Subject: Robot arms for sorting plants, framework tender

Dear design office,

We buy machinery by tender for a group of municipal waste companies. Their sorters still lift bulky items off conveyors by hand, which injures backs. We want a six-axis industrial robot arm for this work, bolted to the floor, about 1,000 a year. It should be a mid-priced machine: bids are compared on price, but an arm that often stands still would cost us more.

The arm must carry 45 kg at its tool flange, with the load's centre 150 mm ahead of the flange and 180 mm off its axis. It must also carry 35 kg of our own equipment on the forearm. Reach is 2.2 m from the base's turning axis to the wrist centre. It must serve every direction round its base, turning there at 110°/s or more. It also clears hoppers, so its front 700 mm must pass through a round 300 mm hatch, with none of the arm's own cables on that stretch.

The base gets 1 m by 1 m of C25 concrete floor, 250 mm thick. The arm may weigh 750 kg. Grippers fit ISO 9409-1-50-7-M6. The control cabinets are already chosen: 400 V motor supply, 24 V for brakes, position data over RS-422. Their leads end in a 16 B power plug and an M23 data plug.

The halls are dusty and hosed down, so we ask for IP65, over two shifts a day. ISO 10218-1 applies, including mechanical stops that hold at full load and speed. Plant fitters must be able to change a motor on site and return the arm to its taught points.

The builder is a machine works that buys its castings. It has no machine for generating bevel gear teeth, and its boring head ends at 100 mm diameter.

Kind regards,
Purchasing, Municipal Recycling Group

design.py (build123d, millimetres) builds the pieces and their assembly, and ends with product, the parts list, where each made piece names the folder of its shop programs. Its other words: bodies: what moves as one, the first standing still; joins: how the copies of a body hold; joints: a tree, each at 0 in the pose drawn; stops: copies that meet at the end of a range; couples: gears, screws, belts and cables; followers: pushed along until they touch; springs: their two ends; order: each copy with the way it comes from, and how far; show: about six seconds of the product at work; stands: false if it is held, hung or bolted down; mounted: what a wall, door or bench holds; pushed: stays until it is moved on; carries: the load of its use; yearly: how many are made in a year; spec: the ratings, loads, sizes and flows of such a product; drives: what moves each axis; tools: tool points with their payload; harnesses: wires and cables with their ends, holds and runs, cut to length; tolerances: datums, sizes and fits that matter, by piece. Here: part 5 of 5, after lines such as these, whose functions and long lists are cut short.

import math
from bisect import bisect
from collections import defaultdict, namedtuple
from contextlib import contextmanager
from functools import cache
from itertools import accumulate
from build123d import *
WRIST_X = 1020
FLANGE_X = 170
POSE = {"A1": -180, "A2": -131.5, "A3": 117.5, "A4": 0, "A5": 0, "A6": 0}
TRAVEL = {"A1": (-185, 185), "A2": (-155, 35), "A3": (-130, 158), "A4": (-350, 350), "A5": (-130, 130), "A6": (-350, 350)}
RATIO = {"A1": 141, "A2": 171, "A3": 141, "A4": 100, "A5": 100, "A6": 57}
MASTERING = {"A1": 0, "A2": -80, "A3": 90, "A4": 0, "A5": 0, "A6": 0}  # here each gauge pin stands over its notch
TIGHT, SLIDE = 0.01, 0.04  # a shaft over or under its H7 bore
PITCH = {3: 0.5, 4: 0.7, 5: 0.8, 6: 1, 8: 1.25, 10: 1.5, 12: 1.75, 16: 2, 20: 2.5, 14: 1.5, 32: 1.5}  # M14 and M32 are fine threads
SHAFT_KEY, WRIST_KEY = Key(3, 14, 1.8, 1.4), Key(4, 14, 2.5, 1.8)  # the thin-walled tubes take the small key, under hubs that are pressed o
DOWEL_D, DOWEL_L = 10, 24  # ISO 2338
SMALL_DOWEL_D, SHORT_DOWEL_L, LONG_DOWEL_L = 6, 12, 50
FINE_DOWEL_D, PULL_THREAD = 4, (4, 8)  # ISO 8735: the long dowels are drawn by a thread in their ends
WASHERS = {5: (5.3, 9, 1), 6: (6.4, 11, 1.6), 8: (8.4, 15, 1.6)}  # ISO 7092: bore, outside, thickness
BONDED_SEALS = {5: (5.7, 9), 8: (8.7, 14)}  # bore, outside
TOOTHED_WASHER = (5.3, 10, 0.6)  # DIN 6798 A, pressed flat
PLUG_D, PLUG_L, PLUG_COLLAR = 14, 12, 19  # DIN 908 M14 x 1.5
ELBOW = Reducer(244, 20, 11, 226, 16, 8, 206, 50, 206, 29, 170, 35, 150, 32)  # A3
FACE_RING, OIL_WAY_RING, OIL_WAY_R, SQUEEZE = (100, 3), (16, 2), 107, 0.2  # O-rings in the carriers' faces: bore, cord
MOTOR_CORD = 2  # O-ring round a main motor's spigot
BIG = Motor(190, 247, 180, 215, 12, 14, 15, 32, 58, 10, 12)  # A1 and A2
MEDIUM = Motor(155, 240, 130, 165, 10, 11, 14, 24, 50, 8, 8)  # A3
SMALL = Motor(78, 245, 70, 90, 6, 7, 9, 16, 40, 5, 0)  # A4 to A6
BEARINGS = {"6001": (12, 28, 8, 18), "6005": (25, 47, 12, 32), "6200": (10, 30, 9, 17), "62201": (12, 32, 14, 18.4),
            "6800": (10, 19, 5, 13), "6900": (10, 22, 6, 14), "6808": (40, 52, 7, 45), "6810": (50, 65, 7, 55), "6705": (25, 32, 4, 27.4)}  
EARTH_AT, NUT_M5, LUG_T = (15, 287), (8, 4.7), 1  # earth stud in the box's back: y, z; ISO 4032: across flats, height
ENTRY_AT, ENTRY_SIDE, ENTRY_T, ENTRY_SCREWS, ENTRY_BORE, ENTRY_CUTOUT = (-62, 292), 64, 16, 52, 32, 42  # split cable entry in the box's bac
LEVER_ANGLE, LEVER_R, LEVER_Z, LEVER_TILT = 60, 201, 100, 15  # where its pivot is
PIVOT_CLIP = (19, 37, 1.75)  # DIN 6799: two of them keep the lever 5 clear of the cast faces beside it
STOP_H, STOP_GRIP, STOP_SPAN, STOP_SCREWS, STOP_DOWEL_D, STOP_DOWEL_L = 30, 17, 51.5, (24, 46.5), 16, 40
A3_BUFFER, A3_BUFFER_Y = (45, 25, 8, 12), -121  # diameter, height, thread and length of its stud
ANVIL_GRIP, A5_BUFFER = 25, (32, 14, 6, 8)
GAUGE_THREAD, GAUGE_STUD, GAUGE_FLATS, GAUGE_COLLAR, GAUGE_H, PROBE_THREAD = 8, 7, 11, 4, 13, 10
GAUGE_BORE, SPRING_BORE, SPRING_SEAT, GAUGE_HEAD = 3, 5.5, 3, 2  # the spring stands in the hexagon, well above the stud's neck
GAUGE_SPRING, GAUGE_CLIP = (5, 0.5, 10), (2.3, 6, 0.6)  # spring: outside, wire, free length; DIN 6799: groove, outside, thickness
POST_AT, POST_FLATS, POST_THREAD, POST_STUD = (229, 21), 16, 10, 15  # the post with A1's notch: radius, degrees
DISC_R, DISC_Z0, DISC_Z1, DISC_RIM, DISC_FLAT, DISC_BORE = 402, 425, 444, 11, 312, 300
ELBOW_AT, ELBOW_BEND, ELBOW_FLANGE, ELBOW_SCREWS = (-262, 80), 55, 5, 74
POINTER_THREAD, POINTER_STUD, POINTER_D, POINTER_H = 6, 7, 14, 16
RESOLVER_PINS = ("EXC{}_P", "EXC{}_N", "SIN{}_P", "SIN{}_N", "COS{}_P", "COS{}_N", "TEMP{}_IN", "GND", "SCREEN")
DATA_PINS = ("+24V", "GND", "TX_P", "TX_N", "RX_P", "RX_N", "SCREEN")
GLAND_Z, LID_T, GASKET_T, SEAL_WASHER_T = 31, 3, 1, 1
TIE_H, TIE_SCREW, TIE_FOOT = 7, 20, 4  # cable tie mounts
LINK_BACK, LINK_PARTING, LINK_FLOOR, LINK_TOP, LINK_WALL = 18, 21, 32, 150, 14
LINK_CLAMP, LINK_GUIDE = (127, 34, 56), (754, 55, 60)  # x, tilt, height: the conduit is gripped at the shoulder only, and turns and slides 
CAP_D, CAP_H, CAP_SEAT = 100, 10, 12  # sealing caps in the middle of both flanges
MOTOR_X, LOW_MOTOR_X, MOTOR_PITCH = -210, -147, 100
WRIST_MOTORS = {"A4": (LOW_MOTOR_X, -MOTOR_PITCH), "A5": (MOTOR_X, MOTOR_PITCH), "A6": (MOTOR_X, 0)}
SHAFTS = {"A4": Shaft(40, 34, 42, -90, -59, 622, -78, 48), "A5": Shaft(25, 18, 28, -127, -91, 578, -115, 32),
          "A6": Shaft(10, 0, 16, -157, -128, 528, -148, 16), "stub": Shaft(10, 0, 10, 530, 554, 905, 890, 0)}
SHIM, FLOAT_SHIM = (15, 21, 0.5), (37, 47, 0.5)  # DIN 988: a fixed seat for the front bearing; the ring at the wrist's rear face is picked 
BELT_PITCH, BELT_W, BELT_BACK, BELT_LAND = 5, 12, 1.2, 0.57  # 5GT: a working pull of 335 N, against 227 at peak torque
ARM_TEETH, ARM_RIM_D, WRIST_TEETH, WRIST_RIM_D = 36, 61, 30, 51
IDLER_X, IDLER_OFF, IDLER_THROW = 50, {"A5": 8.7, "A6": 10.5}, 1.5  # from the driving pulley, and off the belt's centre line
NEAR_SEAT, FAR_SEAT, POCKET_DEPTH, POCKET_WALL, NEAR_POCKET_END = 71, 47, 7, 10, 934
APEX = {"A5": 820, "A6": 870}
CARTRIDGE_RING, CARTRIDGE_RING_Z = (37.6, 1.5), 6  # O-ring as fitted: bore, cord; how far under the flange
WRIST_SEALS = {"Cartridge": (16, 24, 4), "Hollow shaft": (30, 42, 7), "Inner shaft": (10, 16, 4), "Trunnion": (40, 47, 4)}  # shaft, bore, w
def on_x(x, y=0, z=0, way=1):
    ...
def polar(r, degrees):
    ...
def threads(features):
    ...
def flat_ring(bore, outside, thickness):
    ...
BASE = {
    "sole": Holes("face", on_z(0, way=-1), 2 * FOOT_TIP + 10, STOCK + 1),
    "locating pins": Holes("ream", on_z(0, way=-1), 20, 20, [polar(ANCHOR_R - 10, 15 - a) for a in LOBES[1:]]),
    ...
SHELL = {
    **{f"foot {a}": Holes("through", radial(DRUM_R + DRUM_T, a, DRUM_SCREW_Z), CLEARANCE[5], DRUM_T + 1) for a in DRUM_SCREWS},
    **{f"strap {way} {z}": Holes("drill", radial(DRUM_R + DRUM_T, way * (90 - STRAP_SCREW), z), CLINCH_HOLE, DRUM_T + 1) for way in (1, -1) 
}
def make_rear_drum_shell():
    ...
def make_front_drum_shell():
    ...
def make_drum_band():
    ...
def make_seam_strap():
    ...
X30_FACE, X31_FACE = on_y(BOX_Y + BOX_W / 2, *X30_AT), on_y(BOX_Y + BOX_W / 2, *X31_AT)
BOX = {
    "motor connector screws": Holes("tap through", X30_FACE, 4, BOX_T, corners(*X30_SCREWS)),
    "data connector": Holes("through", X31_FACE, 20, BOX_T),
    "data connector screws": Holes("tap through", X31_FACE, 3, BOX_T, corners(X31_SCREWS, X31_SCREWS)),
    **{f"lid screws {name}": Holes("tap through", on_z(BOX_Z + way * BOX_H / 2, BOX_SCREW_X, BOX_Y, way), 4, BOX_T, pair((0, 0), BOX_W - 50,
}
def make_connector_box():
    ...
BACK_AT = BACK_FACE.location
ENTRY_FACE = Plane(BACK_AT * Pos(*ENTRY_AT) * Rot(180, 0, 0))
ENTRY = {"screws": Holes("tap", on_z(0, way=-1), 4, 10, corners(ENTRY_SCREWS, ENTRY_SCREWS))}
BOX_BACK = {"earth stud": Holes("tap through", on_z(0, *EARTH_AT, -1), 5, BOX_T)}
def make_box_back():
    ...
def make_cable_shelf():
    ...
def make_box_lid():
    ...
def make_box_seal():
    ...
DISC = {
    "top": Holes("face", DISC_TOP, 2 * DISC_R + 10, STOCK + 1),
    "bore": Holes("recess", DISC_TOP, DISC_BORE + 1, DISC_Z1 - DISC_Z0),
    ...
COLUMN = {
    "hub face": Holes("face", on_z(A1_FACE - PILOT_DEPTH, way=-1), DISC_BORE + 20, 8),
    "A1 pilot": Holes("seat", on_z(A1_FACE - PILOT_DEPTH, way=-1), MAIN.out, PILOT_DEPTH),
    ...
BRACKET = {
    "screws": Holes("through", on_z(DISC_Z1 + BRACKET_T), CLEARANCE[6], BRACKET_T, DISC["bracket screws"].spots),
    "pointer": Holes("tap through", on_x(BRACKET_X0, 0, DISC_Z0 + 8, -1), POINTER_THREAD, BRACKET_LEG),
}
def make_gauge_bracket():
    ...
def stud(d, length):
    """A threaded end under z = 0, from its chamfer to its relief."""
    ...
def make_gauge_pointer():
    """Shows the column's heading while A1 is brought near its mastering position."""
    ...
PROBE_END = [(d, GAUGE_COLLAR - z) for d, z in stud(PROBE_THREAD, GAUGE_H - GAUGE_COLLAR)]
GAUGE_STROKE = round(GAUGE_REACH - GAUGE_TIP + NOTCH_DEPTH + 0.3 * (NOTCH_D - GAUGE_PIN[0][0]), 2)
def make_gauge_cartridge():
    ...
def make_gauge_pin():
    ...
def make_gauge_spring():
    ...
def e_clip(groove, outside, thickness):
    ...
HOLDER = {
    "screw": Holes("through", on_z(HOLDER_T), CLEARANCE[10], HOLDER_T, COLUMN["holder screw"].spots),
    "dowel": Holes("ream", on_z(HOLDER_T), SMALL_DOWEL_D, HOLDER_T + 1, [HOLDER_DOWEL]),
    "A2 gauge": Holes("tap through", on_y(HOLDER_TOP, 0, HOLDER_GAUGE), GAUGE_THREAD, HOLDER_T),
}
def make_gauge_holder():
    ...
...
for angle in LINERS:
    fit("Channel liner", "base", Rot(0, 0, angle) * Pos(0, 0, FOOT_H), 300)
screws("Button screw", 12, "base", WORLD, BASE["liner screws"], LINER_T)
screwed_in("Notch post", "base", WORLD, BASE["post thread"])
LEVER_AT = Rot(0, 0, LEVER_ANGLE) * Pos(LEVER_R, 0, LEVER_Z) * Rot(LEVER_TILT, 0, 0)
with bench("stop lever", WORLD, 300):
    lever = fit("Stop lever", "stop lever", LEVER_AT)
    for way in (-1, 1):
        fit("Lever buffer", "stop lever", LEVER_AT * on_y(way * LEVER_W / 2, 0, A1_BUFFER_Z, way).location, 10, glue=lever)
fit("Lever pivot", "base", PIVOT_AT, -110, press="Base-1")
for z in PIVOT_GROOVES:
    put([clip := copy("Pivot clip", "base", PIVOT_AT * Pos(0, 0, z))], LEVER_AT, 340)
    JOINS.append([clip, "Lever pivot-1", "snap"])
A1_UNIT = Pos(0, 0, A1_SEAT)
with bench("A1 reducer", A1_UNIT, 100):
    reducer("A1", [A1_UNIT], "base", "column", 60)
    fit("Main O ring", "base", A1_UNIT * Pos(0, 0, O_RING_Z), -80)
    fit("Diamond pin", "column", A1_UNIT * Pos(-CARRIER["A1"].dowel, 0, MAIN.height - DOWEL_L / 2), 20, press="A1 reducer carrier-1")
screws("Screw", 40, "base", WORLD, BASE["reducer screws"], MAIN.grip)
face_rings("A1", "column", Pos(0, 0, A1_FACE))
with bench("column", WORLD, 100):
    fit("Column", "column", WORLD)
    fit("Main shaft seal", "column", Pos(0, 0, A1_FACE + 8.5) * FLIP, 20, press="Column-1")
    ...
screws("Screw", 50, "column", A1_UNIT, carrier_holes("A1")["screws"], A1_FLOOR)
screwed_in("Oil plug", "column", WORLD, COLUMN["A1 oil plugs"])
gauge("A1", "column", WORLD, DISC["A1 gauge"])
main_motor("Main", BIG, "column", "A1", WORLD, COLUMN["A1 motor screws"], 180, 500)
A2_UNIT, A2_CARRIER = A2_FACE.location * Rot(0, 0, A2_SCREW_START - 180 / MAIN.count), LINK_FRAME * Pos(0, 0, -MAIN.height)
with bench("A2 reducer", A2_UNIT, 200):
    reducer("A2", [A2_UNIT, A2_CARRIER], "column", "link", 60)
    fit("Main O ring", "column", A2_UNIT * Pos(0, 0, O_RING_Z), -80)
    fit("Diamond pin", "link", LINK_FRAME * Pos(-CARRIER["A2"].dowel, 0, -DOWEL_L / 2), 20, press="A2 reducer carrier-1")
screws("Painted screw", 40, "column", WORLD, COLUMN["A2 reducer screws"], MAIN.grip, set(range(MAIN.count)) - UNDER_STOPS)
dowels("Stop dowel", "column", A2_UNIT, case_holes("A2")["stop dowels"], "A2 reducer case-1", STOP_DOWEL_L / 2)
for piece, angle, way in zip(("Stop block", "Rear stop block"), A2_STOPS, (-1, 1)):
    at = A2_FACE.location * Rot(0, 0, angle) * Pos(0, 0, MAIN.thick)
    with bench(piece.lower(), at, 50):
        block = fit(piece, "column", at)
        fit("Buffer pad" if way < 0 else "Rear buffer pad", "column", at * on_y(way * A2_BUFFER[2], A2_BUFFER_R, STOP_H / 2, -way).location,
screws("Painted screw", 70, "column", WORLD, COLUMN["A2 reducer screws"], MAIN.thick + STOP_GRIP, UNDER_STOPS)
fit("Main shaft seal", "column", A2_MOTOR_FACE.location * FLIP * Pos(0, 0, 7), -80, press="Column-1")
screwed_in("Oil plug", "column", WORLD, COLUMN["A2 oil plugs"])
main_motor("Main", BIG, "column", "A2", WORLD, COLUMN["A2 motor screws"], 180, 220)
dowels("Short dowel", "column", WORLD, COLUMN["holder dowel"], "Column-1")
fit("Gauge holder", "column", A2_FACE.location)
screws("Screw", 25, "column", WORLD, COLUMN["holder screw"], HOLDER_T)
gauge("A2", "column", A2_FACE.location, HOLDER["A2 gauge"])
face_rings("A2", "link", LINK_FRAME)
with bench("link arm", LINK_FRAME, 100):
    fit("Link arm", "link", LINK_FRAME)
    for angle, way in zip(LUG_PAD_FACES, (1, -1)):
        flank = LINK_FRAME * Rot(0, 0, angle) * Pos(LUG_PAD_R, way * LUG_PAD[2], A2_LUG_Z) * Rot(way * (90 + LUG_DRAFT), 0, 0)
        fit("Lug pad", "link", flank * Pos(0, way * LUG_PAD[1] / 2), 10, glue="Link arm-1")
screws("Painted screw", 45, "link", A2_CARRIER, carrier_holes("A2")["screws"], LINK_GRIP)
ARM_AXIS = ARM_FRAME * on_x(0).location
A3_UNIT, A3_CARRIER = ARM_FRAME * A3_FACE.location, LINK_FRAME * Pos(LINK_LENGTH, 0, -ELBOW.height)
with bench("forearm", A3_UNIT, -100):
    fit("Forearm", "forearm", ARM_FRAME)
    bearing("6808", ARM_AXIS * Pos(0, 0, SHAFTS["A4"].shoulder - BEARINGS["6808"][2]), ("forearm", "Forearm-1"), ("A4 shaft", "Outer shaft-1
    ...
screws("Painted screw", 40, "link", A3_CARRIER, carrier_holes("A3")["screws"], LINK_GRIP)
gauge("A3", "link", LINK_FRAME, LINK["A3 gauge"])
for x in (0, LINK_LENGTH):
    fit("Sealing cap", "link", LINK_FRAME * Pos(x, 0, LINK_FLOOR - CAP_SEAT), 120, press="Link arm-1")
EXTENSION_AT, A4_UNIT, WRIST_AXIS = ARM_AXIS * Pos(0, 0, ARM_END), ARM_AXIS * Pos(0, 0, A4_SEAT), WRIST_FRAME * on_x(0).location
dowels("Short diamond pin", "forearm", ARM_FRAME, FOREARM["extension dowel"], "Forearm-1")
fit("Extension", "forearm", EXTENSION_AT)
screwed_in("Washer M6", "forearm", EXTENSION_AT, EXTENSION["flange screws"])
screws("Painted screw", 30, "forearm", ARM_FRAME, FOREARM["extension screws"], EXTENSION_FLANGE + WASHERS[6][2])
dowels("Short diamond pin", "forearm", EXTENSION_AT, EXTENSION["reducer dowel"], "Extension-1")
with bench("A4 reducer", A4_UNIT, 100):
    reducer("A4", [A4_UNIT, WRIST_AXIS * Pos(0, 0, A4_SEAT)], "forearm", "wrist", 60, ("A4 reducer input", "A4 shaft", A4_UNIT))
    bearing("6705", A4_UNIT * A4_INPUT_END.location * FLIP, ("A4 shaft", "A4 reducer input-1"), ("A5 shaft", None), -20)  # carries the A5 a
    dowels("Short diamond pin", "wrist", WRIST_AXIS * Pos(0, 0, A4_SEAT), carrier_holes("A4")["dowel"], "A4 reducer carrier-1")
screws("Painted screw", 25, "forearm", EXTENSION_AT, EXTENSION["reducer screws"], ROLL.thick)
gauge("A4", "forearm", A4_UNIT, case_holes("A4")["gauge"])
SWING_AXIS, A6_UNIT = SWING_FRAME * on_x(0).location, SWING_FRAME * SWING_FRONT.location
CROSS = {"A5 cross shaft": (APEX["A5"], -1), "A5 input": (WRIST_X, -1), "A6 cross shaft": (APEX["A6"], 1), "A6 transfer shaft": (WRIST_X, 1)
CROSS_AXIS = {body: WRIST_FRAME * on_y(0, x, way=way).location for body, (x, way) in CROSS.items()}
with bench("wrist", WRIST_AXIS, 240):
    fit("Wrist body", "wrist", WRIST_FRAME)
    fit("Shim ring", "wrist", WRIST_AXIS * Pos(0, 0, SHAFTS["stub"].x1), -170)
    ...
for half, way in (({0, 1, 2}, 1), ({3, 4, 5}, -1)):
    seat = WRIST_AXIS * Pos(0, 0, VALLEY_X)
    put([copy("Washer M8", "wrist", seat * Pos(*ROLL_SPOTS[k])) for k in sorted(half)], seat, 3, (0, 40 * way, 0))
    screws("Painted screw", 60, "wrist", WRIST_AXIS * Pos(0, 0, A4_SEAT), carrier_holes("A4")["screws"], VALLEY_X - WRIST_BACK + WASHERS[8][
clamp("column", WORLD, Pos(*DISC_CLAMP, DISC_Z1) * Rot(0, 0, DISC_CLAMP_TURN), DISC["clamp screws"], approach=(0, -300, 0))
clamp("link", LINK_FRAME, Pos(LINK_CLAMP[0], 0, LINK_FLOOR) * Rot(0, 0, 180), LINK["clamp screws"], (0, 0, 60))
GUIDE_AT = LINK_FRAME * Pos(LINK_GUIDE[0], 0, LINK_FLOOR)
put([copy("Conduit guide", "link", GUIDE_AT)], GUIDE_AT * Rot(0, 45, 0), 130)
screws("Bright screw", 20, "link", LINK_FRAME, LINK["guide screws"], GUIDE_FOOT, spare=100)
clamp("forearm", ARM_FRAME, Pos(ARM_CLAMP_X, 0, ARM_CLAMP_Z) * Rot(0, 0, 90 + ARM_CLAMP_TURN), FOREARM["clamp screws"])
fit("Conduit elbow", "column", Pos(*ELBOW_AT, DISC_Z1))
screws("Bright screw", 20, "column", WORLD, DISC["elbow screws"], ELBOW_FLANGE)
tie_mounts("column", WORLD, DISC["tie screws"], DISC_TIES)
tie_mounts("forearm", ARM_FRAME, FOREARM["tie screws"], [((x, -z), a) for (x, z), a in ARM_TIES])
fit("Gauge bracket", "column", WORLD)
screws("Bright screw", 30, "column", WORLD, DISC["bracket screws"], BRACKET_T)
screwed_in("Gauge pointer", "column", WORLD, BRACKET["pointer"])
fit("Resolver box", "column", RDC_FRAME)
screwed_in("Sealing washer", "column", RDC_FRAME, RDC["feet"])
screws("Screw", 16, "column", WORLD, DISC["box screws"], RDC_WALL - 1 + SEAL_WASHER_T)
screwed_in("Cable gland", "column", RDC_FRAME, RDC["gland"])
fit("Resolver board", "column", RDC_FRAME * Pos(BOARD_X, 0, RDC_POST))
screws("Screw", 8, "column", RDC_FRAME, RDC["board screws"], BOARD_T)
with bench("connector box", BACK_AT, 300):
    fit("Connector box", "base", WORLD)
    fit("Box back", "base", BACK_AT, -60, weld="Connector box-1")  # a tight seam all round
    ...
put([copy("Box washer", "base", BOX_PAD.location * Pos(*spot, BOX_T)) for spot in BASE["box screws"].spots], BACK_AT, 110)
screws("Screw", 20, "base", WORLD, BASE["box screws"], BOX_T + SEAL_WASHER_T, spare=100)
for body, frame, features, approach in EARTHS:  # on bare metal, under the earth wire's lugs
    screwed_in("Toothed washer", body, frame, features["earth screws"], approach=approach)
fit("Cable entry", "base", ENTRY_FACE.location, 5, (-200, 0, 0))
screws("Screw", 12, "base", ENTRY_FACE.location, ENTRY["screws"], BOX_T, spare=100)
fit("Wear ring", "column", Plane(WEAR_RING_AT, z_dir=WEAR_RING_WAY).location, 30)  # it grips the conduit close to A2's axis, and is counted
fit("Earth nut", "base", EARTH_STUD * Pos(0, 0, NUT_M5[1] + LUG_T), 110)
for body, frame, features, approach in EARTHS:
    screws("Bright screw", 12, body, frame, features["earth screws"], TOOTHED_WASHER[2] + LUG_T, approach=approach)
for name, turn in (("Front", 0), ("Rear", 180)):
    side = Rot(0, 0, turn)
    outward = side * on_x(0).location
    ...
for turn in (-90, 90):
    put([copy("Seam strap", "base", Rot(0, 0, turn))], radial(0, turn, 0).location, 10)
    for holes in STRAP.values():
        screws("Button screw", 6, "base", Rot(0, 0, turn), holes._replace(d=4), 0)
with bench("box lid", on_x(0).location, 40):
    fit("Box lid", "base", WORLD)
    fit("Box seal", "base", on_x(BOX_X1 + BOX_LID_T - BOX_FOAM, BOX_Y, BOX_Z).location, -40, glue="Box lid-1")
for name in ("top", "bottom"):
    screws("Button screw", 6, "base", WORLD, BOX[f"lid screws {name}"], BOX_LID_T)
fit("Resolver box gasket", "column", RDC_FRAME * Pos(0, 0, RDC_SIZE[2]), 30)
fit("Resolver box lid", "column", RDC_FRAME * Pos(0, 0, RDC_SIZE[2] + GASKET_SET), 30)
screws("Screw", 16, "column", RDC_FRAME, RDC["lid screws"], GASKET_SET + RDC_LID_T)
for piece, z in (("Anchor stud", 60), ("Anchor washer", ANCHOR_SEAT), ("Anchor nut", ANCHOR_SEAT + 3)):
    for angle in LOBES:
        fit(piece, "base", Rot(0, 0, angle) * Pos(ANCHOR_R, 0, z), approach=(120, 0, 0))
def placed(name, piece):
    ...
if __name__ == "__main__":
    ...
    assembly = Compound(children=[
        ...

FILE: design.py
        *placed("Stop dowel", dowel(STOP_DOWEL_D, STOP_DOWEL_L)),  # Stop dowel
        *placed("Buffer pad", make_buffer_pad()),  # Buffer pad
        *placed("Rear buffer pad", make_buffer_pad()),  # Rear buffer pad
        *placed("Lug pad", make_lug_pad()),  # Lug pad
        *placed("A2 reducer pinion", make_a2_reducer_pinion()),  # A2 reducer pinion
        *placed("Gauge cartridge", make_gauge_cartridge()),  # Gauge cartridge
        *placed("Gauge spring", make_gauge_spring()),  # Gauge spring
        *placed("Gauge pin", make_gauge_pin()),  # Gauge pin
        *placed("Gauge clip", e_clip(*GAUGE_CLIP)),  # Gauge clip
        *placed("Gauge holder", make_gauge_holder()),  # Gauge holder
        *placed("Short dowel", dowel(SMALL_DOWEL_D, SHORT_DOWEL_L)),  # Short dowel
        *placed("Link arm", make_link_arm()),  # Link arm
        *placed("Forearm", make_forearm()),  # Forearm
        *placed("Bearing 6808 outer ring", bearing_ring("6808", outer=True)),  # Bearing 6808 outer ring
        *placed("Bearing 6808 inner ring", bearing_ring("6808", outer=False)),  # Bearing 6808 inner ring
        *placed("Outer shaft", make_outer_shaft()),  # Outer shaft
        *placed("Key", parallel_key(SHAFT_KEY)),  # Key
        *placed("Outer coupling", make_outer_coupling()),  # Outer coupling
        *placed("Outer shaft pulley", make_outer_shaft_pulley()),  # Outer shaft pulley
        *placed("Bearing 6005 outer ring", bearing_ring("6005", outer=True)),  # Bearing 6005 outer ring
        *placed("Bearing 6005 inner ring", bearing_ring("6005", outer=False)),  # Bearing 6005 inner ring
        *placed("Middle shaft", make_middle_shaft()),  # Middle shaft
        *placed("Middle coupling", make_middle_coupling()),  # Middle coupling
        *placed("Middle shaft pulley", make_middle_shaft_pulley()),  # Middle shaft pulley
        *placed("Bearing 6200 outer ring", bearing_ring("6200", outer=True)),  # Bearing 6200 outer ring
        *placed("Bearing 6200 inner ring", bearing_ring("6200", outer=False)),  # Bearing 6200 inner ring
        *placed("Inner shaft", make_inner_shaft()),  # Inner shaft
        *placed("Inner coupling", make_inner_coupling()),  # Inner coupling
        *placed("Bearing 6800 outer ring", bearing_ring("6800", outer=True)),  # Bearing 6800 outer ring
        *placed("Bearing 6800 inner ring", bearing_ring("6800", outer=False)),  # Bearing 6800 inner ring
        *placed("Wrist motor housing", motor_housing(SMALL)),  # Wrist motor housing
        *placed("Wrist motor brake", motor_brake(SMALL)),  # Wrist motor brake
        *placed("Wrist motor resolver", motor_resolver(SMALL)),  # Wrist motor resolver
        *placed("Wrist motor rotor", motor_rotor(SMALL)),  # Wrist motor rotor
        *placed("Motor pulley", make_motor_pulley()),  # Motor pulley
        *placed("Motor plate", make_motor_plate()),  # Motor plate
        *placed("Forearm belt", toothed_belt(ARM_TEETH, MOTOR_PITCH)),  # Forearm belt
        *placed("Motor coupling hub", jaw_hub(SMALL.shaft - TIGHT, MOTOR_KEY, 90)),  # Motor coupling hub
        *placed("Shaft coupling hub", jaw_hub(SHAFTS["A6"].d - TIGHT, SHAFT_KEY, 0)),  # Shaft coupling hub
        *placed("Coupling spider", make_coupling_spider()),  # Coupling spider
        *placed("Bearing 6810 outer ring", bearing_ring("6810", outer=True)),  # Bearing 6810 outer ring
        *placed("Bearing 6810 inner ring", bearing_ring("6810", outer=False)),  # Bearing 6810 inner ring
        *placed("Belt cover gasket", make_belt_cover_gasket()),  # Belt cover gasket
        *placed("Belt cover", make_belt_cover()),  # Belt cover
        *placed("Elbow shaft seal", shaft_seal(30, 47, 7)),  # Elbow shaft seal
        *placed("A3 reducer case", make_a3_reducer_case()),  # A3 reducer case
        *placed("A3 reducer carrier", make_a3_reducer_carrier()),  # A3 reducer carrier
        *placed("Elbow O ring", o_ring(ELBOW.body - O_RING_GROOVE, O_RING_CORD)),  # Elbow O ring
        *placed("Elbow motor housing", motor_housing(MEDIUM)),  # Elbow motor housing
        *placed("Elbow motor brake", motor_brake(MEDIUM)),  # Elbow motor brake
        *placed("Elbow motor resolver", motor_resolver(MEDIUM)),  # Elbow motor resolver
        *placed("Elbow motor rotor", motor_rotor(MEDIUM)),  # Elbow motor rotor
        *placed("A3 reducer pinion", make_a3_reducer_pinion()),  # A3 reducer pinion
        *placed("Elbow buffer", stud_buffer(*A3_BUFFER)),  # Elbow buffer
        *placed("Sealing cap", make_sealing_cap()),  # Sealing cap
        *placed("Painted oil plug", make_drain_plug()),  # Painted oil plug
        *placed("Extension", make_extension()),  # Extension
        *placed("Washer M5", flat_ring(*WASHERS[5])),  # Washer M5
        *placed("Washer M6", flat_ring(*WASHERS[6])),  # Washer M6
        *placed("Washer M8", flat_ring(*WASHERS[8])),  # Washer M8
        *placed("A4 reducer case", make_a4_reducer_case()),  # A4 reducer case
        *placed("A4 reducer carrier", make_a4_reducer_carrier()),  # A4 reducer carrier
        *placed("A4 reducer input", make_a4_reducer_input()),  # A4 reducer input
        *placed("Bearing 6705 outer ring", bearing_ring("6705", outer=True)),  # Bearing 6705 outer ring
        *placed("Bearing 6705 inner ring", bearing_ring("6705", outer=False)),  # Bearing 6705 inner ring
        *placed("Wrist body", make_wrist_body()),  # Wrist body
        *placed("Shim ring", flat_ring(*SHIM)),  # Shim ring
        *placed("Bearing 6900 outer ring", bearing_ring("6900", outer=True)),  # Bearing 6900 outer ring
        *placed("Bearing 6900 inner ring", bearing_ring("6900", outer=False)),  # Bearing 6900 inner ring
        *placed("Wrist inner shaft", make_wrist_inner_shaft()),  # Wrist inner shaft
        *placed("Mitre gear", make_mitre_gear()),  # Mitre gear
        *placed("Hollow mitre shaft", make_hollow_mitre_shaft()),  # Hollow mitre shaft
        *placed("Hollow shaft seal", shaft_seal(*WRIST_SEALS["Hollow shaft"])),  # Hollow shaft seal
        *placed("Inner shaft seal", shaft_seal(*WRIST_SEALS["Inner shaft"])),  # Inner shaft seal
        *placed("Trunnion seal", shaft_seal(*WRIST_SEALS["Trunnion"])),  # Trunnion seal
        *placed("Cartridge seal", shaft_seal(*WRIST_SEALS["Cartridge"])),  # Cartridge seal
        *placed("Stop anvil", make_stop_anvil()),  # Stop anvil
        *placed("Wrist buffer", stud_buffer(*A5_BUFFER)),  # Wrist buffer
        *placed("A5 reducer case", make_a5_reducer_case()),  # A5 reducer case
        *placed("A5 reducer carrier", make_a5_reducer_carrier()),  # A5 reducer carrier
        *placed("A5 reducer input", make_a5_reducer_input()),  # A5 reducer input
        *placed("Swing housing", make_swing_housing()),  # Swing housing
        *placed("Long cartridge", make_long_cartridge()),  # Long cartridge
        *placed("Long mitre shaft", make_long_mitre_shaft()),  # Long mitre shaft
        *placed("Bearing 6001 outer ring", bearing_ring("6001", outer=True)),  # Bearing 6001 outer ring
        *placed("Bearing 6001 inner ring", bearing_ring("6001", outer=False)),  # Bearing 6001 inner ring
        *placed("Long sleeve", make_long_sleeve()),  # Long sleeve
        *placed("Cartridge O ring", o_ring(*CARTRIDGE_RING)),  # Cartridge O ring
        *placed("Cartridge shim", make_cartridge_shim()),  # Cartridge shim
        *placed("Float shim", flat_ring(*FLOAT_SHIM)),  # Float shim
        *placed("Wrist key", parallel_key(WRIST_KEY)),  # Wrist key
        *placed("Long dowel", make_long_dowel()),  # Long dowel
        *placed("Fine diamond pin", diamond_pin(FINE_DOWEL_D, SHORT_DOWEL_L)),  # Fine diamond pin
        *placed("A6 reducer case", make_a6_reducer_case()),  # A6 reducer case
        *placed("A6 reducer carrier", make_a6_reducer_carrier()),  # A6 reducer carrier
        *placed("A6 reducer input", make_a6_reducer_input()),  # A6 reducer input
        *placed("Tool flange", make_tool_flange()),  # Tool flange
        *placed("Short cartridge", make_short_cartridge()),  # Short cartridge
        *placed("Short mitre shaft", make_short_mitre_shaft()),  # Short mitre shaft
        *placed("Short sleeve", make_short_sleeve()),  # Short sleeve
        *placed("Wrist pulley", make_wrist_pulley()),  # Wrist pulley
        *placed("Pulley rim", make_pulley_rim()),  # Pulley rim
        *placed("A5 belt", toothed_belt(WRIST_TEETH, WRIST_X - APEX["A5"], IDLER_OFF["A5"])),  # A5 belt
        *placed("Idler sleeve", make_idler_sleeve()),  # Idler sleeve
        *placed("Bearing 62201 outer ring", bearing_ring("62201", outer=True)),  # Bearing 62201 outer ring
        *placed("Bearing 62201 inner ring", bearing_ring("62201", outer=False)),  # Bearing 62201 inner ring
        *placed("Idler stud", make_idler_stud()),  # Idler stud
        *placed("A6 belt", toothed_belt(WRIST_TEETH, WRIST_X - APEX["A6"], IDLER_OFF["A6"])),  # A6 belt
        *placed("Wrist gasket", make_wrist_gasket()),  # Wrist gasket
        *placed("Wrist cover", make_wrist_cover()),  # Wrist cover
        *placed("Angled conduit clamp", conduit_clamp(*LINK_CLAMP[1:])),  # Angled conduit clamp
        *placed("Conduit guide", make_conduit_guide()),  # Conduit guide
        *placed("Wear ring", make_wear_ring()),  # Wear ring
        *placed("Conduit elbow", make_conduit_elbow()),  # Conduit elbow
        *placed("Tie mount", make_tie_mount()),  # Tie mount
        *placed("Gauge bracket", make_gauge_bracket()),  # Gauge bracket
        *placed("Gauge pointer", make_gauge_pointer()),  # Gauge pointer
        *placed("Resolver box", make_resolver_box()),  # Resolver box
        *placed("Sealing washer", flat_ring(*BONDED_SEALS[5], SEAL_WASHER_T)),  # Sealing washer
        *placed("Box washer", flat_ring(*BONDED_SEALS[8], SEAL_WASHER_T)),  # Box washer
        *placed("Cable shelf", make_cable_shelf()),  # Cable shelf
        *placed("Cable gland", make_cable_gland()),  # Cable gland
        *placed("Resolver board", make_resolver_board()),  # Resolver board
        *placed("Front drum shell", make_front_drum_shell()),  # Front drum shell
        *placed("Drum band", make_drum_band()),  # Drum band
        *placed("Clinch nut", make_clinch_nut()),  # Clinch nut
        *placed("Connector box", make_connector_box()),  # Connector box
        *placed("Box back", make_box_back()),  # Box back
        *placed("Cable entry", make_cable_entry()),  # Cable entry
        *placed("Motor connector housing", make_motor_connector_housing()),  # Motor connector housing
        *placed("Motor connector insert", make_motor_connector_insert()),  # Motor connector insert
        *placed("Data connector housing", make_data_connector_housing()),  # Data connector housing
        *placed("Data connector insert", make_data_connector_insert()),  # Data connector insert
        *placed("Earth nut", make_earth_nut()),  # Earth nut
        *placed("Rear drum shell", make_rear_drum_shell()),  # Rear drum shell
        *placed("Seam strap", make_seam_strap()),  # Seam strap
        *placed("Box lid", make_box_lid()),  # Box lid
        *placed("Box seal", make_box_seal()),  # Box seal
        *placed("Resolver box gasket", make_resolver_box_gasket()),  # Resolver box gasket
        *placed("Resolver box lid", make_resolver_box_lid()),  # Resolver box lid
        *placed("Anchor stud", make_anchor_stud()),  # Anchor stud
        *placed("Anchor washer", make_anchor_washer()),  # Anchor washer
        *placed("Anchor nut", make_anchor_nut()),  # Anchor nut
        *placed("Screw M3x8", cap_screw(3, 8)),  # Screw M3x8
        *placed("Screw M3x10", cap_screw(3, 10)),  # Screw M3x10
        *placed("Set screw M4x5", set_screw(4, 5)),  # Set screw M4x5
        *placed("Button screw M4x6", button_screw(4, 6)),  # Button screw M4x6
        *placed("Screw M4x8", cap_screw(4, 8)),  # Screw M4x8
        *placed("Painted screw M4x12", cap_screw(4, 12)),  # Painted screw M4x12
        *placed("Screw M4x12", cap_screw(4, 12)),  # Screw M4x12
        *placed("Painted screw M4x16", cap_screw(4, 16)),  # Painted screw M4x16
        *placed("Screw M4x16", cap_screw(4, 16)),  # Screw M4x16
        *placed("Bright screw M5x12", cap_screw(5, 12)),  # Bright screw M5x12
        *placed("Button screw M5x12", button_screw(5, 12)),  # Button screw M5x12
        *placed("Bright screw M5x16", cap_screw(5, 16)),  # Bright screw M5x16
        *placed("Screw M5x16", cap_screw(5, 16)),  # Screw M5x16
        *placed("Bright screw M5x20", cap_screw(5, 20)),  # Bright screw M5x20
        *placed("Painted screw M5x25", cap_screw(5, 25)),  # Painted screw M5x25
        *placed("Button screw M5x35", button_screw(5, 35)),  # Button screw M5x35
        *placed("Bright screw M6x16", cap_screw(6, 16)),  # Bright screw M6x16
        *placed("Bright screw M6x20", cap_screw(6, 20)),  # Bright screw M6x20
        *placed("Bright screw M6x30", cap_screw(6, 30)),  # Bright screw M6x30
        *placed("Painted screw M6x30", cap_screw(6, 30)),  # Painted screw M6x30
        *placed("Screw M6x35", cap_screw(6, 35)),  # Screw M6x35
        *placed("Screw M6x50", cap_screw(6, 50)),  # Screw M6x50
        *placed("Painted screw M8x12", cap_screw(8, 12)),  # Painted screw M8x12
        *placed("Screw M8x20", cap_screw(8, 20)),  # Screw M8x20
        *placed("Painted screw M8x30", cap_screw(8, 30)),  # Painted screw M8x30
        *placed("Screw M8x30", cap_screw(8, 30)),  # Screw M8x30
        *placed("Painted screw M8x60", cap_screw(8, 60)),  # Painted screw M8x60
        *placed("Screw M10x25", cap_screw(10, 25)),  # Screw M10x25
        *placed("Screw M10x30", cap_screw(10, 30)),  # Screw M10x30
        *placed("Painted screw M10x40", cap_screw(10, 40)),  # Painted screw M10x40
        *placed("Screw M12x30", cap_screw(12, 30)),  # Screw M12x30
        *placed("Painted screw M12x40", cap_screw(12, 40)),  # Painted screw M12x40
        *placed("Screw M12x40", cap_screw(12, 40)),  # Screw M12x40
        *placed("Painted screw M12x45", cap_screw(12, 45)),  # Painted screw M12x45
        *placed("Painted screw M12x70", cap_screw(12, 70)),  # Painted screw M12x70
        *placed("Screw M16x40", cap_screw(16, 40)),  # Screw M16x40
        *placed("Screw M16x50", cap_screw(16, 50)),  # Screw M16x50
    ])

# ================================================================ The product
IRON, ALUMINIUM, SHEET, C45, GEAR_STEEL = "ductile iron", "aluminium A356", "steel DC01", "steel C45", "case-hardening steel 16MnCr5"  # A356 leaves the foundry in T6
GASKET, BLACKENED, TEMPERED = "#8fd0b0 rubber", "blackened steel", "alloy steel 42CrMo4"

MADE = {  # material, finish, machined features
    "Base": (IRON, ORANGE, BASE), "Column": (IRON, ORANGE, COLUMN), "Link arm": (IRON, ORANGE, LINK),
    "Disc": (ALUMINIUM, ORANGE, DISC), "Forearm": (ALUMINIUM, ORANGE, FOREARM), "Extension": (ALUMINIUM, ORANGE, EXTENSION),
    "Wrist body": (ALUMINIUM, ORANGE, WRIST), "Wrist cover": (ALUMINIUM, ORANGE, COVER), "Swing housing": (ALUMINIUM, ORANGE, SWING),
    "Resolver box": (ALUMINIUM, BLACK, RDC), "Resolver box lid": ("aluminium 5052-H32", BLACK, {}), "Belt cover": ("aluminium 5052-H32", ORANGE, {}),
    "Front drum shell": (SHEET, BLACK, SHELL), "Rear drum shell": (SHEET, BLACK, SHELL), "Drum band": (SHEET, BLACK, {}), "Seam strap": (SHEET, BLACK, {}),
    "Connector box": ("mild steel S235", BLACK, BOX), "Box back": ("mild steel S235", BLACK, BOX_BACK), "Box lid": (SHEET, BLACK, {}), "Box seal": ("foam", "black foam", {}),
    "Cable shelf": ("mild steel S235", BLACK, {}), "Channel liner": ("PP", "black plastic", {}), "Cartridge shim": ("stainless steel 304", "stainless steel", {}),
    "Resolver box gasket": ("rubber NBR", "black rubber", {}), "Belt cover gasket": ("rubber NBR", GASKET, {}), "Wrist gasket": ("rubber NBR", GASKET, {}),
    "Gauge bracket": (C45, BLACKENED, BRACKET), "Gauge holder": ("mild steel S235", ORANGE, HOLDER), "Notch post": (C45, BLACKENED, {}),
    **dict.fromkeys(("Gauge cartridge", "Gauge pin", "Gauge pointer"), ("stainless steel 303", "stainless steel", {})), "Gauge spring": ("stainless steel 304", "stainless steel", {}),
    **dict.fromkeys(("Stop pin", "Stop lever", "Lever pivot"), (TEMPERED, BLACKENED, {})), **dict.fromkeys(("Stop block", "Rear stop block"), ("structural steel S355", ORANGE, {})), "Stop anvil": (C45, BLACKENED, ANVIL),
    **dict.fromkeys(("Lever buffer", "Buffer pad", "Lug pad"), ("TPU", "black rubber", {})), "Motor plate": ("mild steel S235", ORANGE, MOTOR_PLATE),
    "Outer shaft": (C45, "ground steel", {}), "Middle shaft": (C45, "ground steel", {}), "Inner shaft": (C45, "ground steel", {}), "Wrist inner shaft": (C45, "ground steel", {}),
    **dict.fromkeys(("Outer coupling", "Middle coupling", "Inner coupling"), (C45, BLACKENED, {})),
    "Motor pulley": (C45, BLACKENED, MOTOR_PULLEY), "Wrist pulley": (C45, BLACKENED, {}),
    "Outer shaft pulley": (C45, BLACKENED, PULLEY_LOCK), "Middle shaft pulley": (C45, BLACKENED, {}),
    "Pulley rim": (SHEET, "zinc steel", {}), **dict.fromkeys(("Idler stud", "Idler sleeve", "Long sleeve", "Short sleeve"), (C45, BLACKENED, {})),
    "Long mitre shaft": (GEAR_STEEL, "steel", shaft_end(NEAR_SEAT)), "Short mitre shaft": (GEAR_STEEL, "steel", shaft_end(FAR_SEAT)),
    "Hollow mitre shaft": (GEAR_STEEL, "steel", {}), "Mitre gear": (GEAR_STEEL, "steel", {}),
    "Long cartridge": (C45, BLACKENED, {}), "Short cartridge": (C45, BLACKENED, {}),
    "Tool flange": (TEMPERED, "steel", TOOL), "Resolver board": ("FR4", "green plastic", {}),
}
PIECES = {name: {"folder": name.lower().replace(" ", "_"), "material": material, "finish": finish, "threads": threads(features)} for name, (material, finish, features) in MADE.items()}


def male(d, z0, z1):
    return {"male": True, "d": d, "pitch": PITCH[d], "from": [0, 0, z0], "to": [0, 0, z1]}


for piece, ends in (("Gauge cartridge", [stud(GAUGE_THREAD, GAUGE_STUD), PROBE_END]), ("Gauge pointer", [stud(POINTER_THREAD, POINTER_STUD)]), ("Notch post", [stud(POST_THREAD, POST_STUD)])):
    PIECES[piece]["threads"] = [male(*end[2], end[0][1]) for end in ends]


def bought(name, material, finish, grams, **more):
    return {"bought": name, "material": material, "finish": finish, "grams": grams, **more}


REDUCERS = {  # name, input part, grams of case, carrier and input; the wrist units have standard gearing in cases to the robot maker's drawing
    "A1": ("cycloidal reducer size 320 with main bearings, 141 to 1, 3136 N m", "pinion", 17500, 26500, 1900),
    "A2": ("cycloidal reducer size 320 with main bearings, 171 to 1, 3136 N m", "pinion", 17500, 26500, 1600),
    "A3": ("cycloidal reducer size 110 with main bearings, 141 to 1, 1078 N m", "pinion", 7400, 10000, 1000),
    "A4": ("cycloidal reducer, sealed hollow-shaft unit 134 with main bearings for a tilting moment of 1100 N m, 100 to 1, 245 N m", "input", 2400, 2200, 500),
    "A5": ("cycloidal reducer, sealed unit 110 with main bearings, input shaft and through-bolted carrier, 100 to 1, 178 N m", "input", 1350, 1150, 150),
    "A6": ("cycloidal reducer, sealed flange unit 90 with main bearings, 57 to 1, 85 N m", "input", 700, 950, 140),
}
for axis, (name, drive_part, *grams) in REDUCERS.items():
    paint = "grey steel" if axis == "A1" else ORANGE
    PIECES[f"{axis} reducer case"] = bought(name, "alloy steel", paint, grams[0], threads=threads(case_holes(axis)))
    PIECES[f"{axis} reducer carrier"] = bought(name, "alloy steel", "grey steel" if axis > "A4" else paint, grams[1], threads=threads(carrier_holes(axis)))
    PIECES[f"{axis} reducer {drive_part}"] = bought(name, "alloy steel", "bright steel", grams[2], threads=threads(shaft_end(NEAR_SEAT) if axis == "A5" else {}))
SERVOS = {  # name, grams of housing with stator, rotor, brake and resolver
    "Main": ("AC servo motor 400 V, 22 N m, 3000 rpm, 14 A, with 24 V 36 N m holding brake and resolver", 16500, 6500, 2800, 300),
    "Elbow": ("AC servo motor 400 V, 10 N m, 3000 rpm, 7 A, with 24 V 18 N m holding brake and resolver", 9000, 3300, 1500, 250),
    "Wrist": ("AC servo motor 400 V, 3.2 N m, 4500 rpm, 3 A, with 24 V 5 N m holding brake and resolver", 3500, 1200, 450, 120),
}
for size, (name, *grams) in SERVOS.items():
    for part, finish, mass in zip(("housing", "rotor", "brake", "resolver"), (MOTOR_GREY, "bright steel", "grey steel", "copper"), grams):
        PIECES[f"{size} motor {part}"] = bought(name, "aluminium" if part == "housing" else "steel", finish, mass)
for size, m in (("Main", BIG), ("Elbow", MEDIUM)):
    PIECES[f"{size} motor rotor"]["threads"] = threads(shaft_thread(m))
for (size, (bore, outside, width, _)), grams in zip(BEARINGS.items(), (22, 80, 32, 45, 6, 10, 32, 52, 7)):
    for part, share in (("outer", 0.7), ("inner", 0.3)):
        PIECES[f"Bearing {size} {part} ring"] = bought(f"deep groove ball bearing {size}-2RS C3, {bore} x {outside} x {width}", "bearing steel", "ground steel", round(share * grams))
for piece, length in (("Forearm belt", 380), ("A5 belt", 565), ("A6 belt", 465)):
    PIECES[piece] = bought(f"timing belt 5GT, high-torque round tooth, {BELT_W} wide, endless, {length} long, {length // BELT_PITCH} teeth", "rubber", "black rubber", round(0.048 * length), flexible=True)
X30_NAME = "heavy-duty connector 16 B, bulkhead housing with 40-pin crimp insert and leading earth contact, 16 A 500 V, to 4 mm2"
X31_NAME = "M23 flange receptacle with 7-pin solder insert"
PIECES |= FASTENERS | {
    "Anchor stud": bought("bonded anchor rod M20 x 230, class 8.8, with resin capsule, set 170 deep in C25 concrete", "steel", "zinc steel", 150, threads=[male(20, 0, -60)]),
    "Anchor washer": {"bought": "ISO7089 M20", "finish": "zinc steel"},
    "Anchor nut": {"bought": "ISO4032 M20", "finish": "zinc steel"}, "Earth nut": {"bought": "ISO4032 M5", "finish": "zinc steel"},
    "Clinch nut": {"bought": "CLINCH M4"},
    "Short dowel": {"bought": f"ISO2338 {SMALL_DOWEL_D}x{SHORT_DOWEL_L}"},
    "Long dowel": bought(f"hardened pull dowel pin {SMALL_DOWEL_D} x {LONG_DOWEL_L} with internal thread and air flat, ISO 8735", "bearing steel", "ground steel", 10),
    **{piece: bought(f"hardened diamond locating pin {d} x {length}, press-in shank", "bearing steel", "ground steel", grams)
       for piece, d, length, grams in (("Diamond pin", DOWEL_D, DOWEL_L, 12), ("Short diamond pin", SMALL_DOWEL_D, SHORT_DOWEL_L, 2), ("Fine diamond pin", FINE_DOWEL_D, SHORT_DOWEL_L, 1))},
    "Stop dowel": bought(f"hardened dowel pin {STOP_DOWEL_D} x {STOP_DOWEL_L}, ISO 8734", "bearing steel", "ground steel", 62),
    "Pivot clip": bought(f"E-clip, size {PIVOT_CLIP[0]}, spring steel, to DIN 6799", "spring steel", BLACKENED, 7),
    "Gauge clip": {"bought": f"DIN6799 {GAUGE_CLIP[0]}", "flexible": True},
    **{f"{name} buffer": bought(f"stop buffer {d} x {height}, polyurethane {hardness} Shore D, with stud M{thread} x {length}", "TPU", "black rubber", grams, threads=[male(thread, 0, -length)])
       for name, (d, height, thread, length), hardness, grams in (("Elbow", A3_BUFFER, 55, 60), ("Wrist", A5_BUFFER, 72, 18))},
    **{f"Washer M{d}": bought("hardened washer {} x {} x {}, ISO 7092, 300 HV".format(*size), "steel", finish, grams)
       for (d, size), finish, grams in zip(WASHERS.items(), ("zinc steel", ORANGE, ORANGE), (0.3, 0.8, 1.5))},
    "Toothed washer": bought("serrated lock washer M5, DIN 6798 A", "spring steel", "zinc steel", 0.3),
    "Float shim": bought("shim ring {} x {} x {}, steel, DIN 988".format(*FLOAT_SHIM), "steel", "steel", 2.6),
    "Cartridge O ring": bought("O-ring 37.5 x 1.5, FKM", "rubber FKM", "black rubber", 0.4),
    **{f"{name} seal": bought("rotary shaft seal {} x {} x {}, FKM".format(*size), "rubber FKM", "black rubber", grams) for (name, size), grams in zip(WRIST_SEALS.items(), (2, 10, 1, 4))},
    "Sealing cap": bought(f"sealing cap {CAP_D} x {CAP_H}, NBR on a steel cup", "rubber NBR", ORANGE, 80),
    "Carrier O ring": {"bought": "ORING {}x{}".format(*FACE_RING)}, "Oil way O ring": {"bought": "ORING {}x{}".format(*OIL_WAY_RING)},
    "Shim ring": bought("shim ring 15 x 21 x 0.5, steel, DIN 988", "steel", "steel", 0.7),
    **{piece: bought("bonded seal M{}, {} x {} x 1, steel ring with nitrile lip".format(d, *BONDED_SEALS[d]), "steel", "zinc steel", grams) for piece, d, grams in (("Sealing washer", 5, 0.3), ("Box washer", 8, 0.6))},
    **{piece: bought(f"parallel key DIN6885 A {size.width} x {size.width} x {size.length}, steel C45", C45, "steel", grams) for piece, size, grams in (("Key", SHAFT_KEY, 1), ("Wrist key", WRIST_KEY, 1.7))},
    **{f"{name} coupling hub": bought(f"hub of a backlash-free jaw coupling, size 14, bore {d} with keyway", "aluminium", "aluminium", grams) for name, d, grams in (("Motor", SMALL.shaft, 28), ("Shaft", SHAFTS["A6"].d, 35))},
    "Coupling spider": bought("spider of a backlash-free jaw coupling, size 14, polyurethane 98 Shore A, 12.5 N m", "TPU", "red rubber", 5),
    "Oil plug": bought("screw plug DIN908 M14x1.5 with captive seal, steel, hexagon socket 6", "steel", "zinc steel", 19, threads=[male(PLUG_D, 0, -PLUG_L)]),
    "Drain plug": bought("taper screw plug DIN906 M14x1.5, steel", "steel", "zinc steel", 8, threads=[male(PLUG_D, 0, -10)]),
    "Main shaft seal": bought("rotary shaft seal 50 x 72 x 8, type A, FKM", "rubber FKM", "black rubber", 38),
    "Elbow shaft seal": bought("rotary shaft seal 30 x 47 x 7, type A, FKM", "rubber FKM", "black rubber", 16),
    "Main O ring": bought("O-ring 271 x 3, NBR", "rubber NBR", "black rubber", 7), "Elbow O ring": bought("O-ring 201 x 3, NBR", "rubber NBR", "black rubber", 5),
    "Motor O ring": bought(f"O-ring {BIG.pilot} x {MOTOR_CORD}, NBR", "rubber NBR", "black rubber", 2),
    "Loop clamp": bought("narrow conduit clamp NW36 with strain relief, PA6", "PA6", "black plastic", 65),
    "Conduit clamp": bought("conduit clamp NW36 with strain relief, PA6", "PA6", "black plastic", 90),
    "Angled conduit clamp": bought("angled conduit clamp NW36 with strain relief, PA6", "PA6", "black plastic", 90),
    "Conduit guide": bought("angled sliding guide for conduit NW36, PA6", "PA6", "black plastic", 70),
    "Wear ring": bought("wear ring for conduit NW36, NBR 80 Shore A", "rubber NBR", "black rubber", 60),
    "Conduit elbow": bought("flanged 90 degree conduit elbow NW36, PA6", "PA6", "black plastic", 80),
    "Tie mount": bought("screw-on cable tie mount, PA6", "PA6", "black plastic", 4),
    "Cable gland": bought("brass cable gland M32 x 1.5 with split multi-hole seal, IP68", "brass", "nickel", 95, threads=[male(32, 0, -8)]),
    "Cable entry": bought("split flanged EMC cable gland with multi-hole seal, screen contact and flange gasket, IP66", "zinc", "nickel", 160, threads=threads(ENTRY)),
    "Motor connector housing": bought(X30_NAME, "aluminium", "grey paint", 130),
    "Motor connector insert": bought(X30_NAME, "PC", "grey plastic", 90),
    "Data connector housing": bought(X31_NAME, "brass", "nickel", 35),
    "Data connector insert": bought(X31_NAME, "PBT-GF30", "black plastic", 8),
}
PIECES["Rear buffer pad"] = PIECES["Buffer pad"] | {"finish": "#f4661b rubber"}
PIECES["Painted oil plug"] = PIECES["Drain plug"] | {"finish": ORANGE}

# ================================================================ Cable set
# The controller stands in a cabinet of its own; the cables end at X30 and X31 on the connector box.
# Motor supply: six servo amplifiers on a 600 V link, through X30; 14 A to A1 and A2, 7 A to A3, 3 A each to A4, A5 and A6, three times that for seconds.
# Brake supply: 24 V from the cabinet's brake outputs, on two cores of each motor cable; 1 A, 0.8 A and 0.5 A by motor size.
# Signal supply: 24 V, 0.5 A through X31 to the resolver board, which makes 3.3 V and 12 V, excites each resolver by its own amplifier, reads resolvers and temperature sensors and sends all six angles every 125 us over RS-422 at 4 Mbit/s.
# Earth: a core to each motor; from X30's leading contact a wire runs unbroken to connector box, base, disc, link arm and forearm.
# Screens: those of the motor cables are earthed in the box's cable entry, the others by a drain wire to a pin of their own at each end.
# The stop buttons, on pendant and cabinet, cut the amplifiers and the brake supply on two channels; springs then close all six brakes.
MOTOR_CABLES = {"A1": (4, 13, 14, 1), "A2": (4, 13, 14, 1), "A3": (1.5, 10, 7, 0.8), **dict.fromkeys(WRIST_MOTORS, (0.75, 8.1, 3, 0.5))}  # mm2, diameter, motor and brake amps
COLOURS = ("white", "brown", "green", "yellow", "grey", "pink", "blue", "red", "black")  # DIN 47100
CONDUIT = "conduit 36"


def socket(on, by, frame, mouth, way, **more):
    return {"on": on, "by": by, "at": point(frame, *mouth), "out": heading(frame, *way), **more}


def along(frame, *local, way=(1, 0, 0)):
    return {"at": point(frame, *local), "along": heading(frame, *way)}


ENDS = {f"J{k}": {"board": "Resolver board-1", "ref": f"J{k}", "fitted_in_place": True, "keyed": "by length and label"} for k in range(1, 8)}
ENDS["X31"] = socket("Data connector insert-1", "solder", X31_FACE.location, (0, 0, -8), (0, 0, -1), row=(0, 0, 1), pitch=2)
CABLES = [{"kind": "7x0.14 screened twisted-pair robot cable", "d": 5, "from": "X31", "to": "J7",
           "cores": [[net, str(k), str(k), colour, 0.5 if k < 3 else 0.05] for k, (net, colour) in enumerate(zip(DATA_PINS, COLOURS), 1)]}]
for n, (axis, (mm2, size, amps, brake_amps)) in enumerate(MOTOR_CABLES.items(), 1):
    housing, _, at = MOTORS[axis]
    for name, plug, (mouth, way) in zip((f"XM{n}", f"XP{n}"), ("M23 6", "M23 12"), motor_sockets(BIG if n < 3 else MEDIUM if n == 3 else SMALL)):
        ENDS[name] = socket(housing, plug, at, mouth, way, row=heading(at, 1, 0, 0), fitted_in_place=True, keyed="by length and label")
    cores = [("U", "brown", amps), ("V", "black", amps), ("PE", "green-yellow", 0), ("BRAKE+", "red 0.75 mm2", brake_amps), ("BRAKE-", "blue 0.75 mm2", brake_amps), ("W", "grey", amps)]
    CABLES += [{"kind": f"6x{mm2} screened 1000 V robot cable", "d": size, "from": "X30", "to": f"XM{n}",
                "cores": [[f"{net}{n}", str(6 * n - 6 + k), str(k), colour, load] for k, (net, colour, load) in enumerate(cores, 1)]},
               {"kind": "9x0.14 screened twisted-pair robot cable", "d": 5.4, "from": f"J{n}", "to": f"XP{n}",
                "cores": [[net.format(n), str(k), str(k), colour, 0.05] for k, (net, colour) in enumerate(zip(RESOLVER_PINS, COLOURS), 1)]}]
ENDS["X30"] = socket("Motor connector insert-1", "ferrule", X30_FACE.location, (0, 0, -10), (0, 0, -1), row=(0, 0, 1), amps=16, mm2=4,
                     pins={str(k): point(X30_FACE.location, *spot, -10) for k, spot in [*enumerate(X30_PINS[:36], 1), ("PE", (0, 36))]})
ENDS["PE1"] = socket("Earth nut-1", "ring M5", PLACES["Earth nut"][0], (0, 0, NUT_M5[1]), (0, -1, 0), row=heading(BACK_AT))
for k, way in enumerate(((0.25, -1, 0), (0, 1, 0), (1, 0.9, 0), (0, -1, 0)), 1):
    at = PLACES["Toothed washer"][k - 1]
    ENDS[f"PE{k + 1}"] = socket(f"Toothed washer-{k}", "ring M5", at, (0, 0, TOOTHED_WASHER[2]), way, row=heading(at))
HOLDS = {
    **{name: {"by": piece, **along(at)} for name, (piece, at) in zip(("foot", "loop", "disc", "shoulder", "forearm"), CLAMPS)},
    **{name: {"tie": piece, **along(at, 0, 0, TIE_H + r)} for name, r, (piece, at) in zip(("column tie", "forearm tie"), (9, 13), TIES)},
    "gland": {"by": "Cable gland-1", **along(PLACES["Cable gland"][0], 0, 0, 23, way=(0, 0, 1))},
    "entry": {"by": "Cable entry-1", **along(ENTRY_FACE.location, 0, 0, ENTRY_T / 2, way=(0, 0, 1))},
    "inlet": {"at": (*polar(262, -8), 180), "along": (0.07, -0.42, -0.9)},
    "column fork": {"at": (-262, -115, 494), "along": (0.2, -1, -0.1)},
}


def covered(cover, *via):
    return {"via": via, "cover": cover}


LOOP = [(*polar(r, angle), z) for r, angle, z in (*((272, a, 77) for a in range(298, 127, -34)), (275, 105, 122), (280, 96, 230), (285, 106, 338), (288, 127, 384))]
RUNS = [
    covered("ties", "X30", 185, "entry"),
    ["X31", 220, "entry"],
    ["PE1", 210, (275, 160, 232), (312, 132, 262), "entry"],
    covered("ties", "entry", 192, (241, 18, 268), "inlet"),
    ["inlet", 160, "PE2"],
    ["inlet", 150, "foot"],
    covered(CONDUIT, "foot", 1480, *LOOP, "loop"),  # rolls in the drum as A1 turns, from the liners up onto the shelf
    covered("ties", "loop", 360, (*ELBOW_AT, DISC_Z1), (ELBOW_AT[0], ELBOW_AT[1] - ELBOW_BEND, DISC_Z1 + ELBOW_FLANGE + ELBOW_BEND), "column fork"),
    covered("ties", "column fork", 198, "disc"),
    covered("ties", "column fork", 410, (-232, -30, 505), (-216, 60, 505), (-225, 170, 485), "column tie"),
    ["column tie", 110, "gland"],
    ["column tie", 110, "PE3"],
    ["shoulder", 230, point(LINK_FRAME, 175, 32, 44), point(LINK_FRAME, 122, 50, 42), "PE4"],
    ["forearm tie", 95, "PE5"],
    *(["gland", 121 + 3 * abs(k - 4), f"J{k}"] for k in range(1, 8)),
    ["column fork", 490, (-256, -55, 525), (-240, 15, 566), (-222, 110, 566), (-205, 205, 568), (-162, 190, 590), "XM1"],
    ["column tie", 370, (-140, 290, 505), (-115, 255, 610), "XP1"],
    ["column fork", 850, (-250, -55, 512), (-228, 15, 548), (-205, 110, 548), (-120, 215, 535), (100, 225, 530), "XM2"],
    ["column tie", 530, (-90, 280, 525), (100, 277, 525), "XP2"],
    covered(CONDUIT, "disc", 772, (29, -320, 478), (164, -315, 556), (346, -338, 575), (294, -281, 710), "shoulder"),
    covered(CONDUIT, "shoulder", 1466, *(point(LINK_FRAME, x, 0, LINK_FLOOR + 27) for x in (240, 450, 660)), point(GUIDE_AT, 0, 0, LINK_GUIDE[2]),  # A3 twists it over the link's whole length
            (-172, -319, 1309), (-4, -423, 1305), (61, -328, 1259), "forearm"),
    covered("sleeve", "forearm", 420, point(ARM_FRAME, 215, 115, 55), point(ARM_FRAME, 115, 100, -35), "forearm tie"),
    *(["forearm tie", length, end] for end, length in (("XM3", 290), ("XP3", 300), ("XM4", 255), ("XP4", 250), ("XM5", 355), ("XP5", 372), ("XM6", 320), ("XP6", 334))),
]
EARTH_CHAIN = ["X30.PE", *(f"PE{k}.1" for k in range(1, 6))]

HARNESS = {"name": "Cable set", "after": "Cable entry-1", "ends": ENDS, "holds": HOLDS, "runs": RUNS, "cables": CABLES,
           "wires": [["PE", start, end, "4 mm2 flex green-yellow 600 V"] for start, end in zip(EARTH_CHAIN, EARTH_CHAIN[1:])]}


def hinge(name, on, moves, frame, way=1):
    joint = {"name": name, "type": "hinge", "on": on, "moves": moves, "at": point(frame), "axis": heading(frame, 0, 0, way)}
    return joint | {"range": [end - POSE[name] for end in TRAVEL[name]]} if name in TRAVEL else joint


def gauge_slide(axis, on):
    joint = {"name": f"{axis} gauge pin", "type": "slide", "on": on, "moves": f"{axis} gauge pin", "at": point(GAUGES[axis]), "axis": heading(GAUGES[axis], 0, 0, -1), "range": [0, GAUGE_STROKE]}
    return joint | {"after": {axis: MASTERING[axis] - POSE[axis]}} if MASTERING[axis] != POSE[axis] else joint


def geared(axis, follower, sense):
    return {"follows": follower, "drive": axis, "ratio": sense * RATIO[axis], "between": [f"{axis} reducer {REDUCERS[axis][1]}-1", f"{axis} reducer carrier-1"], "unit": True}


# Rated and peak torque at the joint: the lower of motor x ratio x efficiency and the reducer's rating; speed in degrees a second.
DRIVES = {"A1": (2600, 7800, 128), "A2": (3130, 7800, 102), "A3": (1078, 2695, 128), "A4": (220, 433, 260), "A5": (178, 433, 245), "A6": (85, 170, 322)}
# The pin holes that clock a flange on its spigot are reamed to a close position
CLOCKING = {"Column": COLUMN["A1 dowel"], "Forearm": FOREARM["reducer dowel"], "Extension": EXTENSION["reducer dowel"], "Swing housing": SWING["reducer dowel"]}

product = {
    "name": "Six-axis industrial robot arm, 45 kg",
    "yearly": 1000,
    "pieces": PIECES,
    "bodies": BODIES,
    "joins": JOINS,
    "joints": [
        hinge("A1", "base", "column", A1_UNIT),
        hinge("A2", "column", "link", A2_UNIT, -1),
        hinge("A3", "link", "forearm", A3_UNIT, -1),  # past 154 degrees a rolled wrist would meet the shoulder: the controller's workspace limits forbid that
        hinge("A4", "forearm", "wrist", A4_UNIT),
        hinge("A5", "wrist", "swing", CROSS_AXIS["A6 transfer shaft"]),
        hinge("A6", "swing", "flange", A6_UNIT),
        *[hinge(f"{axis} rotor", "column" if axis < "A3" else "forearm", f"{axis} rotor", MOTORS[axis][2]) for axis in ("A1", "A2", "A3", "A4", "A5")],
        hinge("A4 shaft", "forearm", "A4 shaft", ARM_AXIS),
        hinge("A5 shaft", "wrist", "A5 shaft", A4_UNIT),  # its rear end runs in the forearm
        hinge("A6 rotor", "wrist", "A6 rotor", A4_UNIT),  # its motor stands on the forearm; the turn is counted from the wrist
        *[hinge(body, "swing" if "transfer" in body else "wrist", body, CROSS_AXIS[body]) for body in CROSS],  # the transfer shaft runs in the wrist, and is counted from the swing
        *[hinge(f"{axis} idler", "wrist", f"{axis} idler", at) for axis, at in IDLERS.items()],
        hinge("A6 input", "swing", "A6 input", A6_UNIT),
        hinge("stop lever", "base", "stop lever", LEVER_AT * on_x(0).location, -1) | {"range": [0, 2 * LEVER_TILT]},
        *[gauge_slide(axis, on) for axis, on in zip(MASTERING, ("column", "column", "link", "forearm", "wrist", "swing"))],
    ],
    "stops": [{"joint": "stop lever", "at": at, "between": [f"Lever buffer-{k}", "Base-1"]} for k, at in enumerate((0, 2 * LEVER_TILT), 1)],
    "followers": [{"joint": "stop lever", "between": ["Stop lever-1", "Stop pin-1"], "pushed": True}],
    "springs": [{"copy": f"Gauge spring-{k}", "from": [next(body for body, copies in BODIES.items() if f"Gauge spring-{k}" in copies), point(at, 0, 0, SPRING_SEAT)],
                 "to": [f"{axis} gauge pin", point(at, 0, 0, GAUGE_H - GAUGE_HEAD)]} for k, (axis, at) in enumerate(GAUGES.items(), 1)],
    "couples": [
        geared("A1", "A1 rotor", -1), geared("A2", "A2 rotor", -1), geared("A3", "A3 rotor", 1),
        geared("A4", "A4 shaft", -1), geared("A5", "A5 input", 1), geared("A6", "A6 input", -1),
        {"follows": "A4 rotor", "drive": "A4 shaft", "between": ["Motor pulley-1", "Outer shaft pulley-1"], "belt": "Forearm belt-1"},
        {"follows": "A5 cross shaft", "drive": "A5 input", "between": ["Wrist pulley-1", "Wrist pulley-2"], "belt": "A5 belt-1"},
        {"follows": "A5 shaft", "drive": "A5 cross shaft", "ratio": 1, "between": ["Hollow mitre shaft-1", "Long mitre shaft-2"]},
        {"follows": "A5 rotor", "drive": "A5 shaft", "between": ["Motor pulley-2", "Middle shaft pulley-1"], "belt": "Forearm belt-2"},
        {"follows": "A6 transfer shaft", "drive": "A6 input", "ratio": -1, "between": ["Short mitre shaft-2", "Long mitre shaft-1"]},
        {"follows": "A6 cross shaft", "drive": "A6 transfer shaft", "between": ["Wrist pulley-3", "Wrist pulley-4"], "belt": "A6 belt-1"},
        *[{"follows": f"{axis} idler", "drive": f"{axis} cross shaft", "between": [f"Bearing 62201 outer ring-{k}", f"Wrist pulley-{2 * k - 1}"], "belt": f"{axis} belt-1", "crossed": True}
          for k, axis in enumerate(IDLERS, 1)],
        {"follows": "A6 rotor", "drive": "A6 cross shaft", "ratio": -1, "between": ["Mitre gear-1", "Short mitre shaft-1"]},
    ],
    "drives": [{"joint": axis, "by": list(MOTORS[axis][:2]), "rated": rated, "peak": peak, "speed": speed, "brake": True} | ({"with": "A4"} if axis > "A4" else {})
               for axis, (rated, peak, speed) in DRIVES.items()],  # the A6 motor turns with A5 as well
    "tools": [{"on": "Tool flange-1", "at": point(SWING_FRAME, FLANGE_X, 0, 0), "payload_kg": 45}],
    "carries": [{"on": ["Tool flange-1"], "newtons": 440}, {"on": ["Forearm-1"], "newtons": 345}],
    "tolerances": {piece: {"features": [{"at": point(hole.face.location, *hole.spots[0], -2), "position": 0.04}]} for piece, hole in CLOCKING.items()},
    "harnesses": [HARNESS],
    "order": BENCHES[0],
    "show": [
        {"move": {"A2": 75, "A3": -35, "A5": 64}, "seconds": 1.3},
        {"move": {"A2": 40, "A3": -30, "A5": 94, "A6": 90}, "seconds": 0.8},
        {"move": {"A1": 120, "A4": 90, "A5": -45, "A6": -90}, "seconds": 1.4},
        {"move": {"A2": 70, "A3": -60, "A4": 0, "A5": 94, "A6": 180}, "seconds": 1.2},
        {"move": dict.fromkeys(TRAVEL, 0), "seconds": 1.6},
    ],
    "stands": False,
    "mounted": ["Base-1", "Anchor stud-1", "Anchor stud-2", "Anchor stud-3"],
    "spec": {"grams": 671000, "ip": 65, "mates": [["Tool flange-1", "PCD 50"]],
             "loads": [{"on": "Tool flange-1", "newtons": 440, "way": (0, 0, -1), "at": point(SWING_FRAME, FLANGE_X + 150, 180, 0)}]},
}
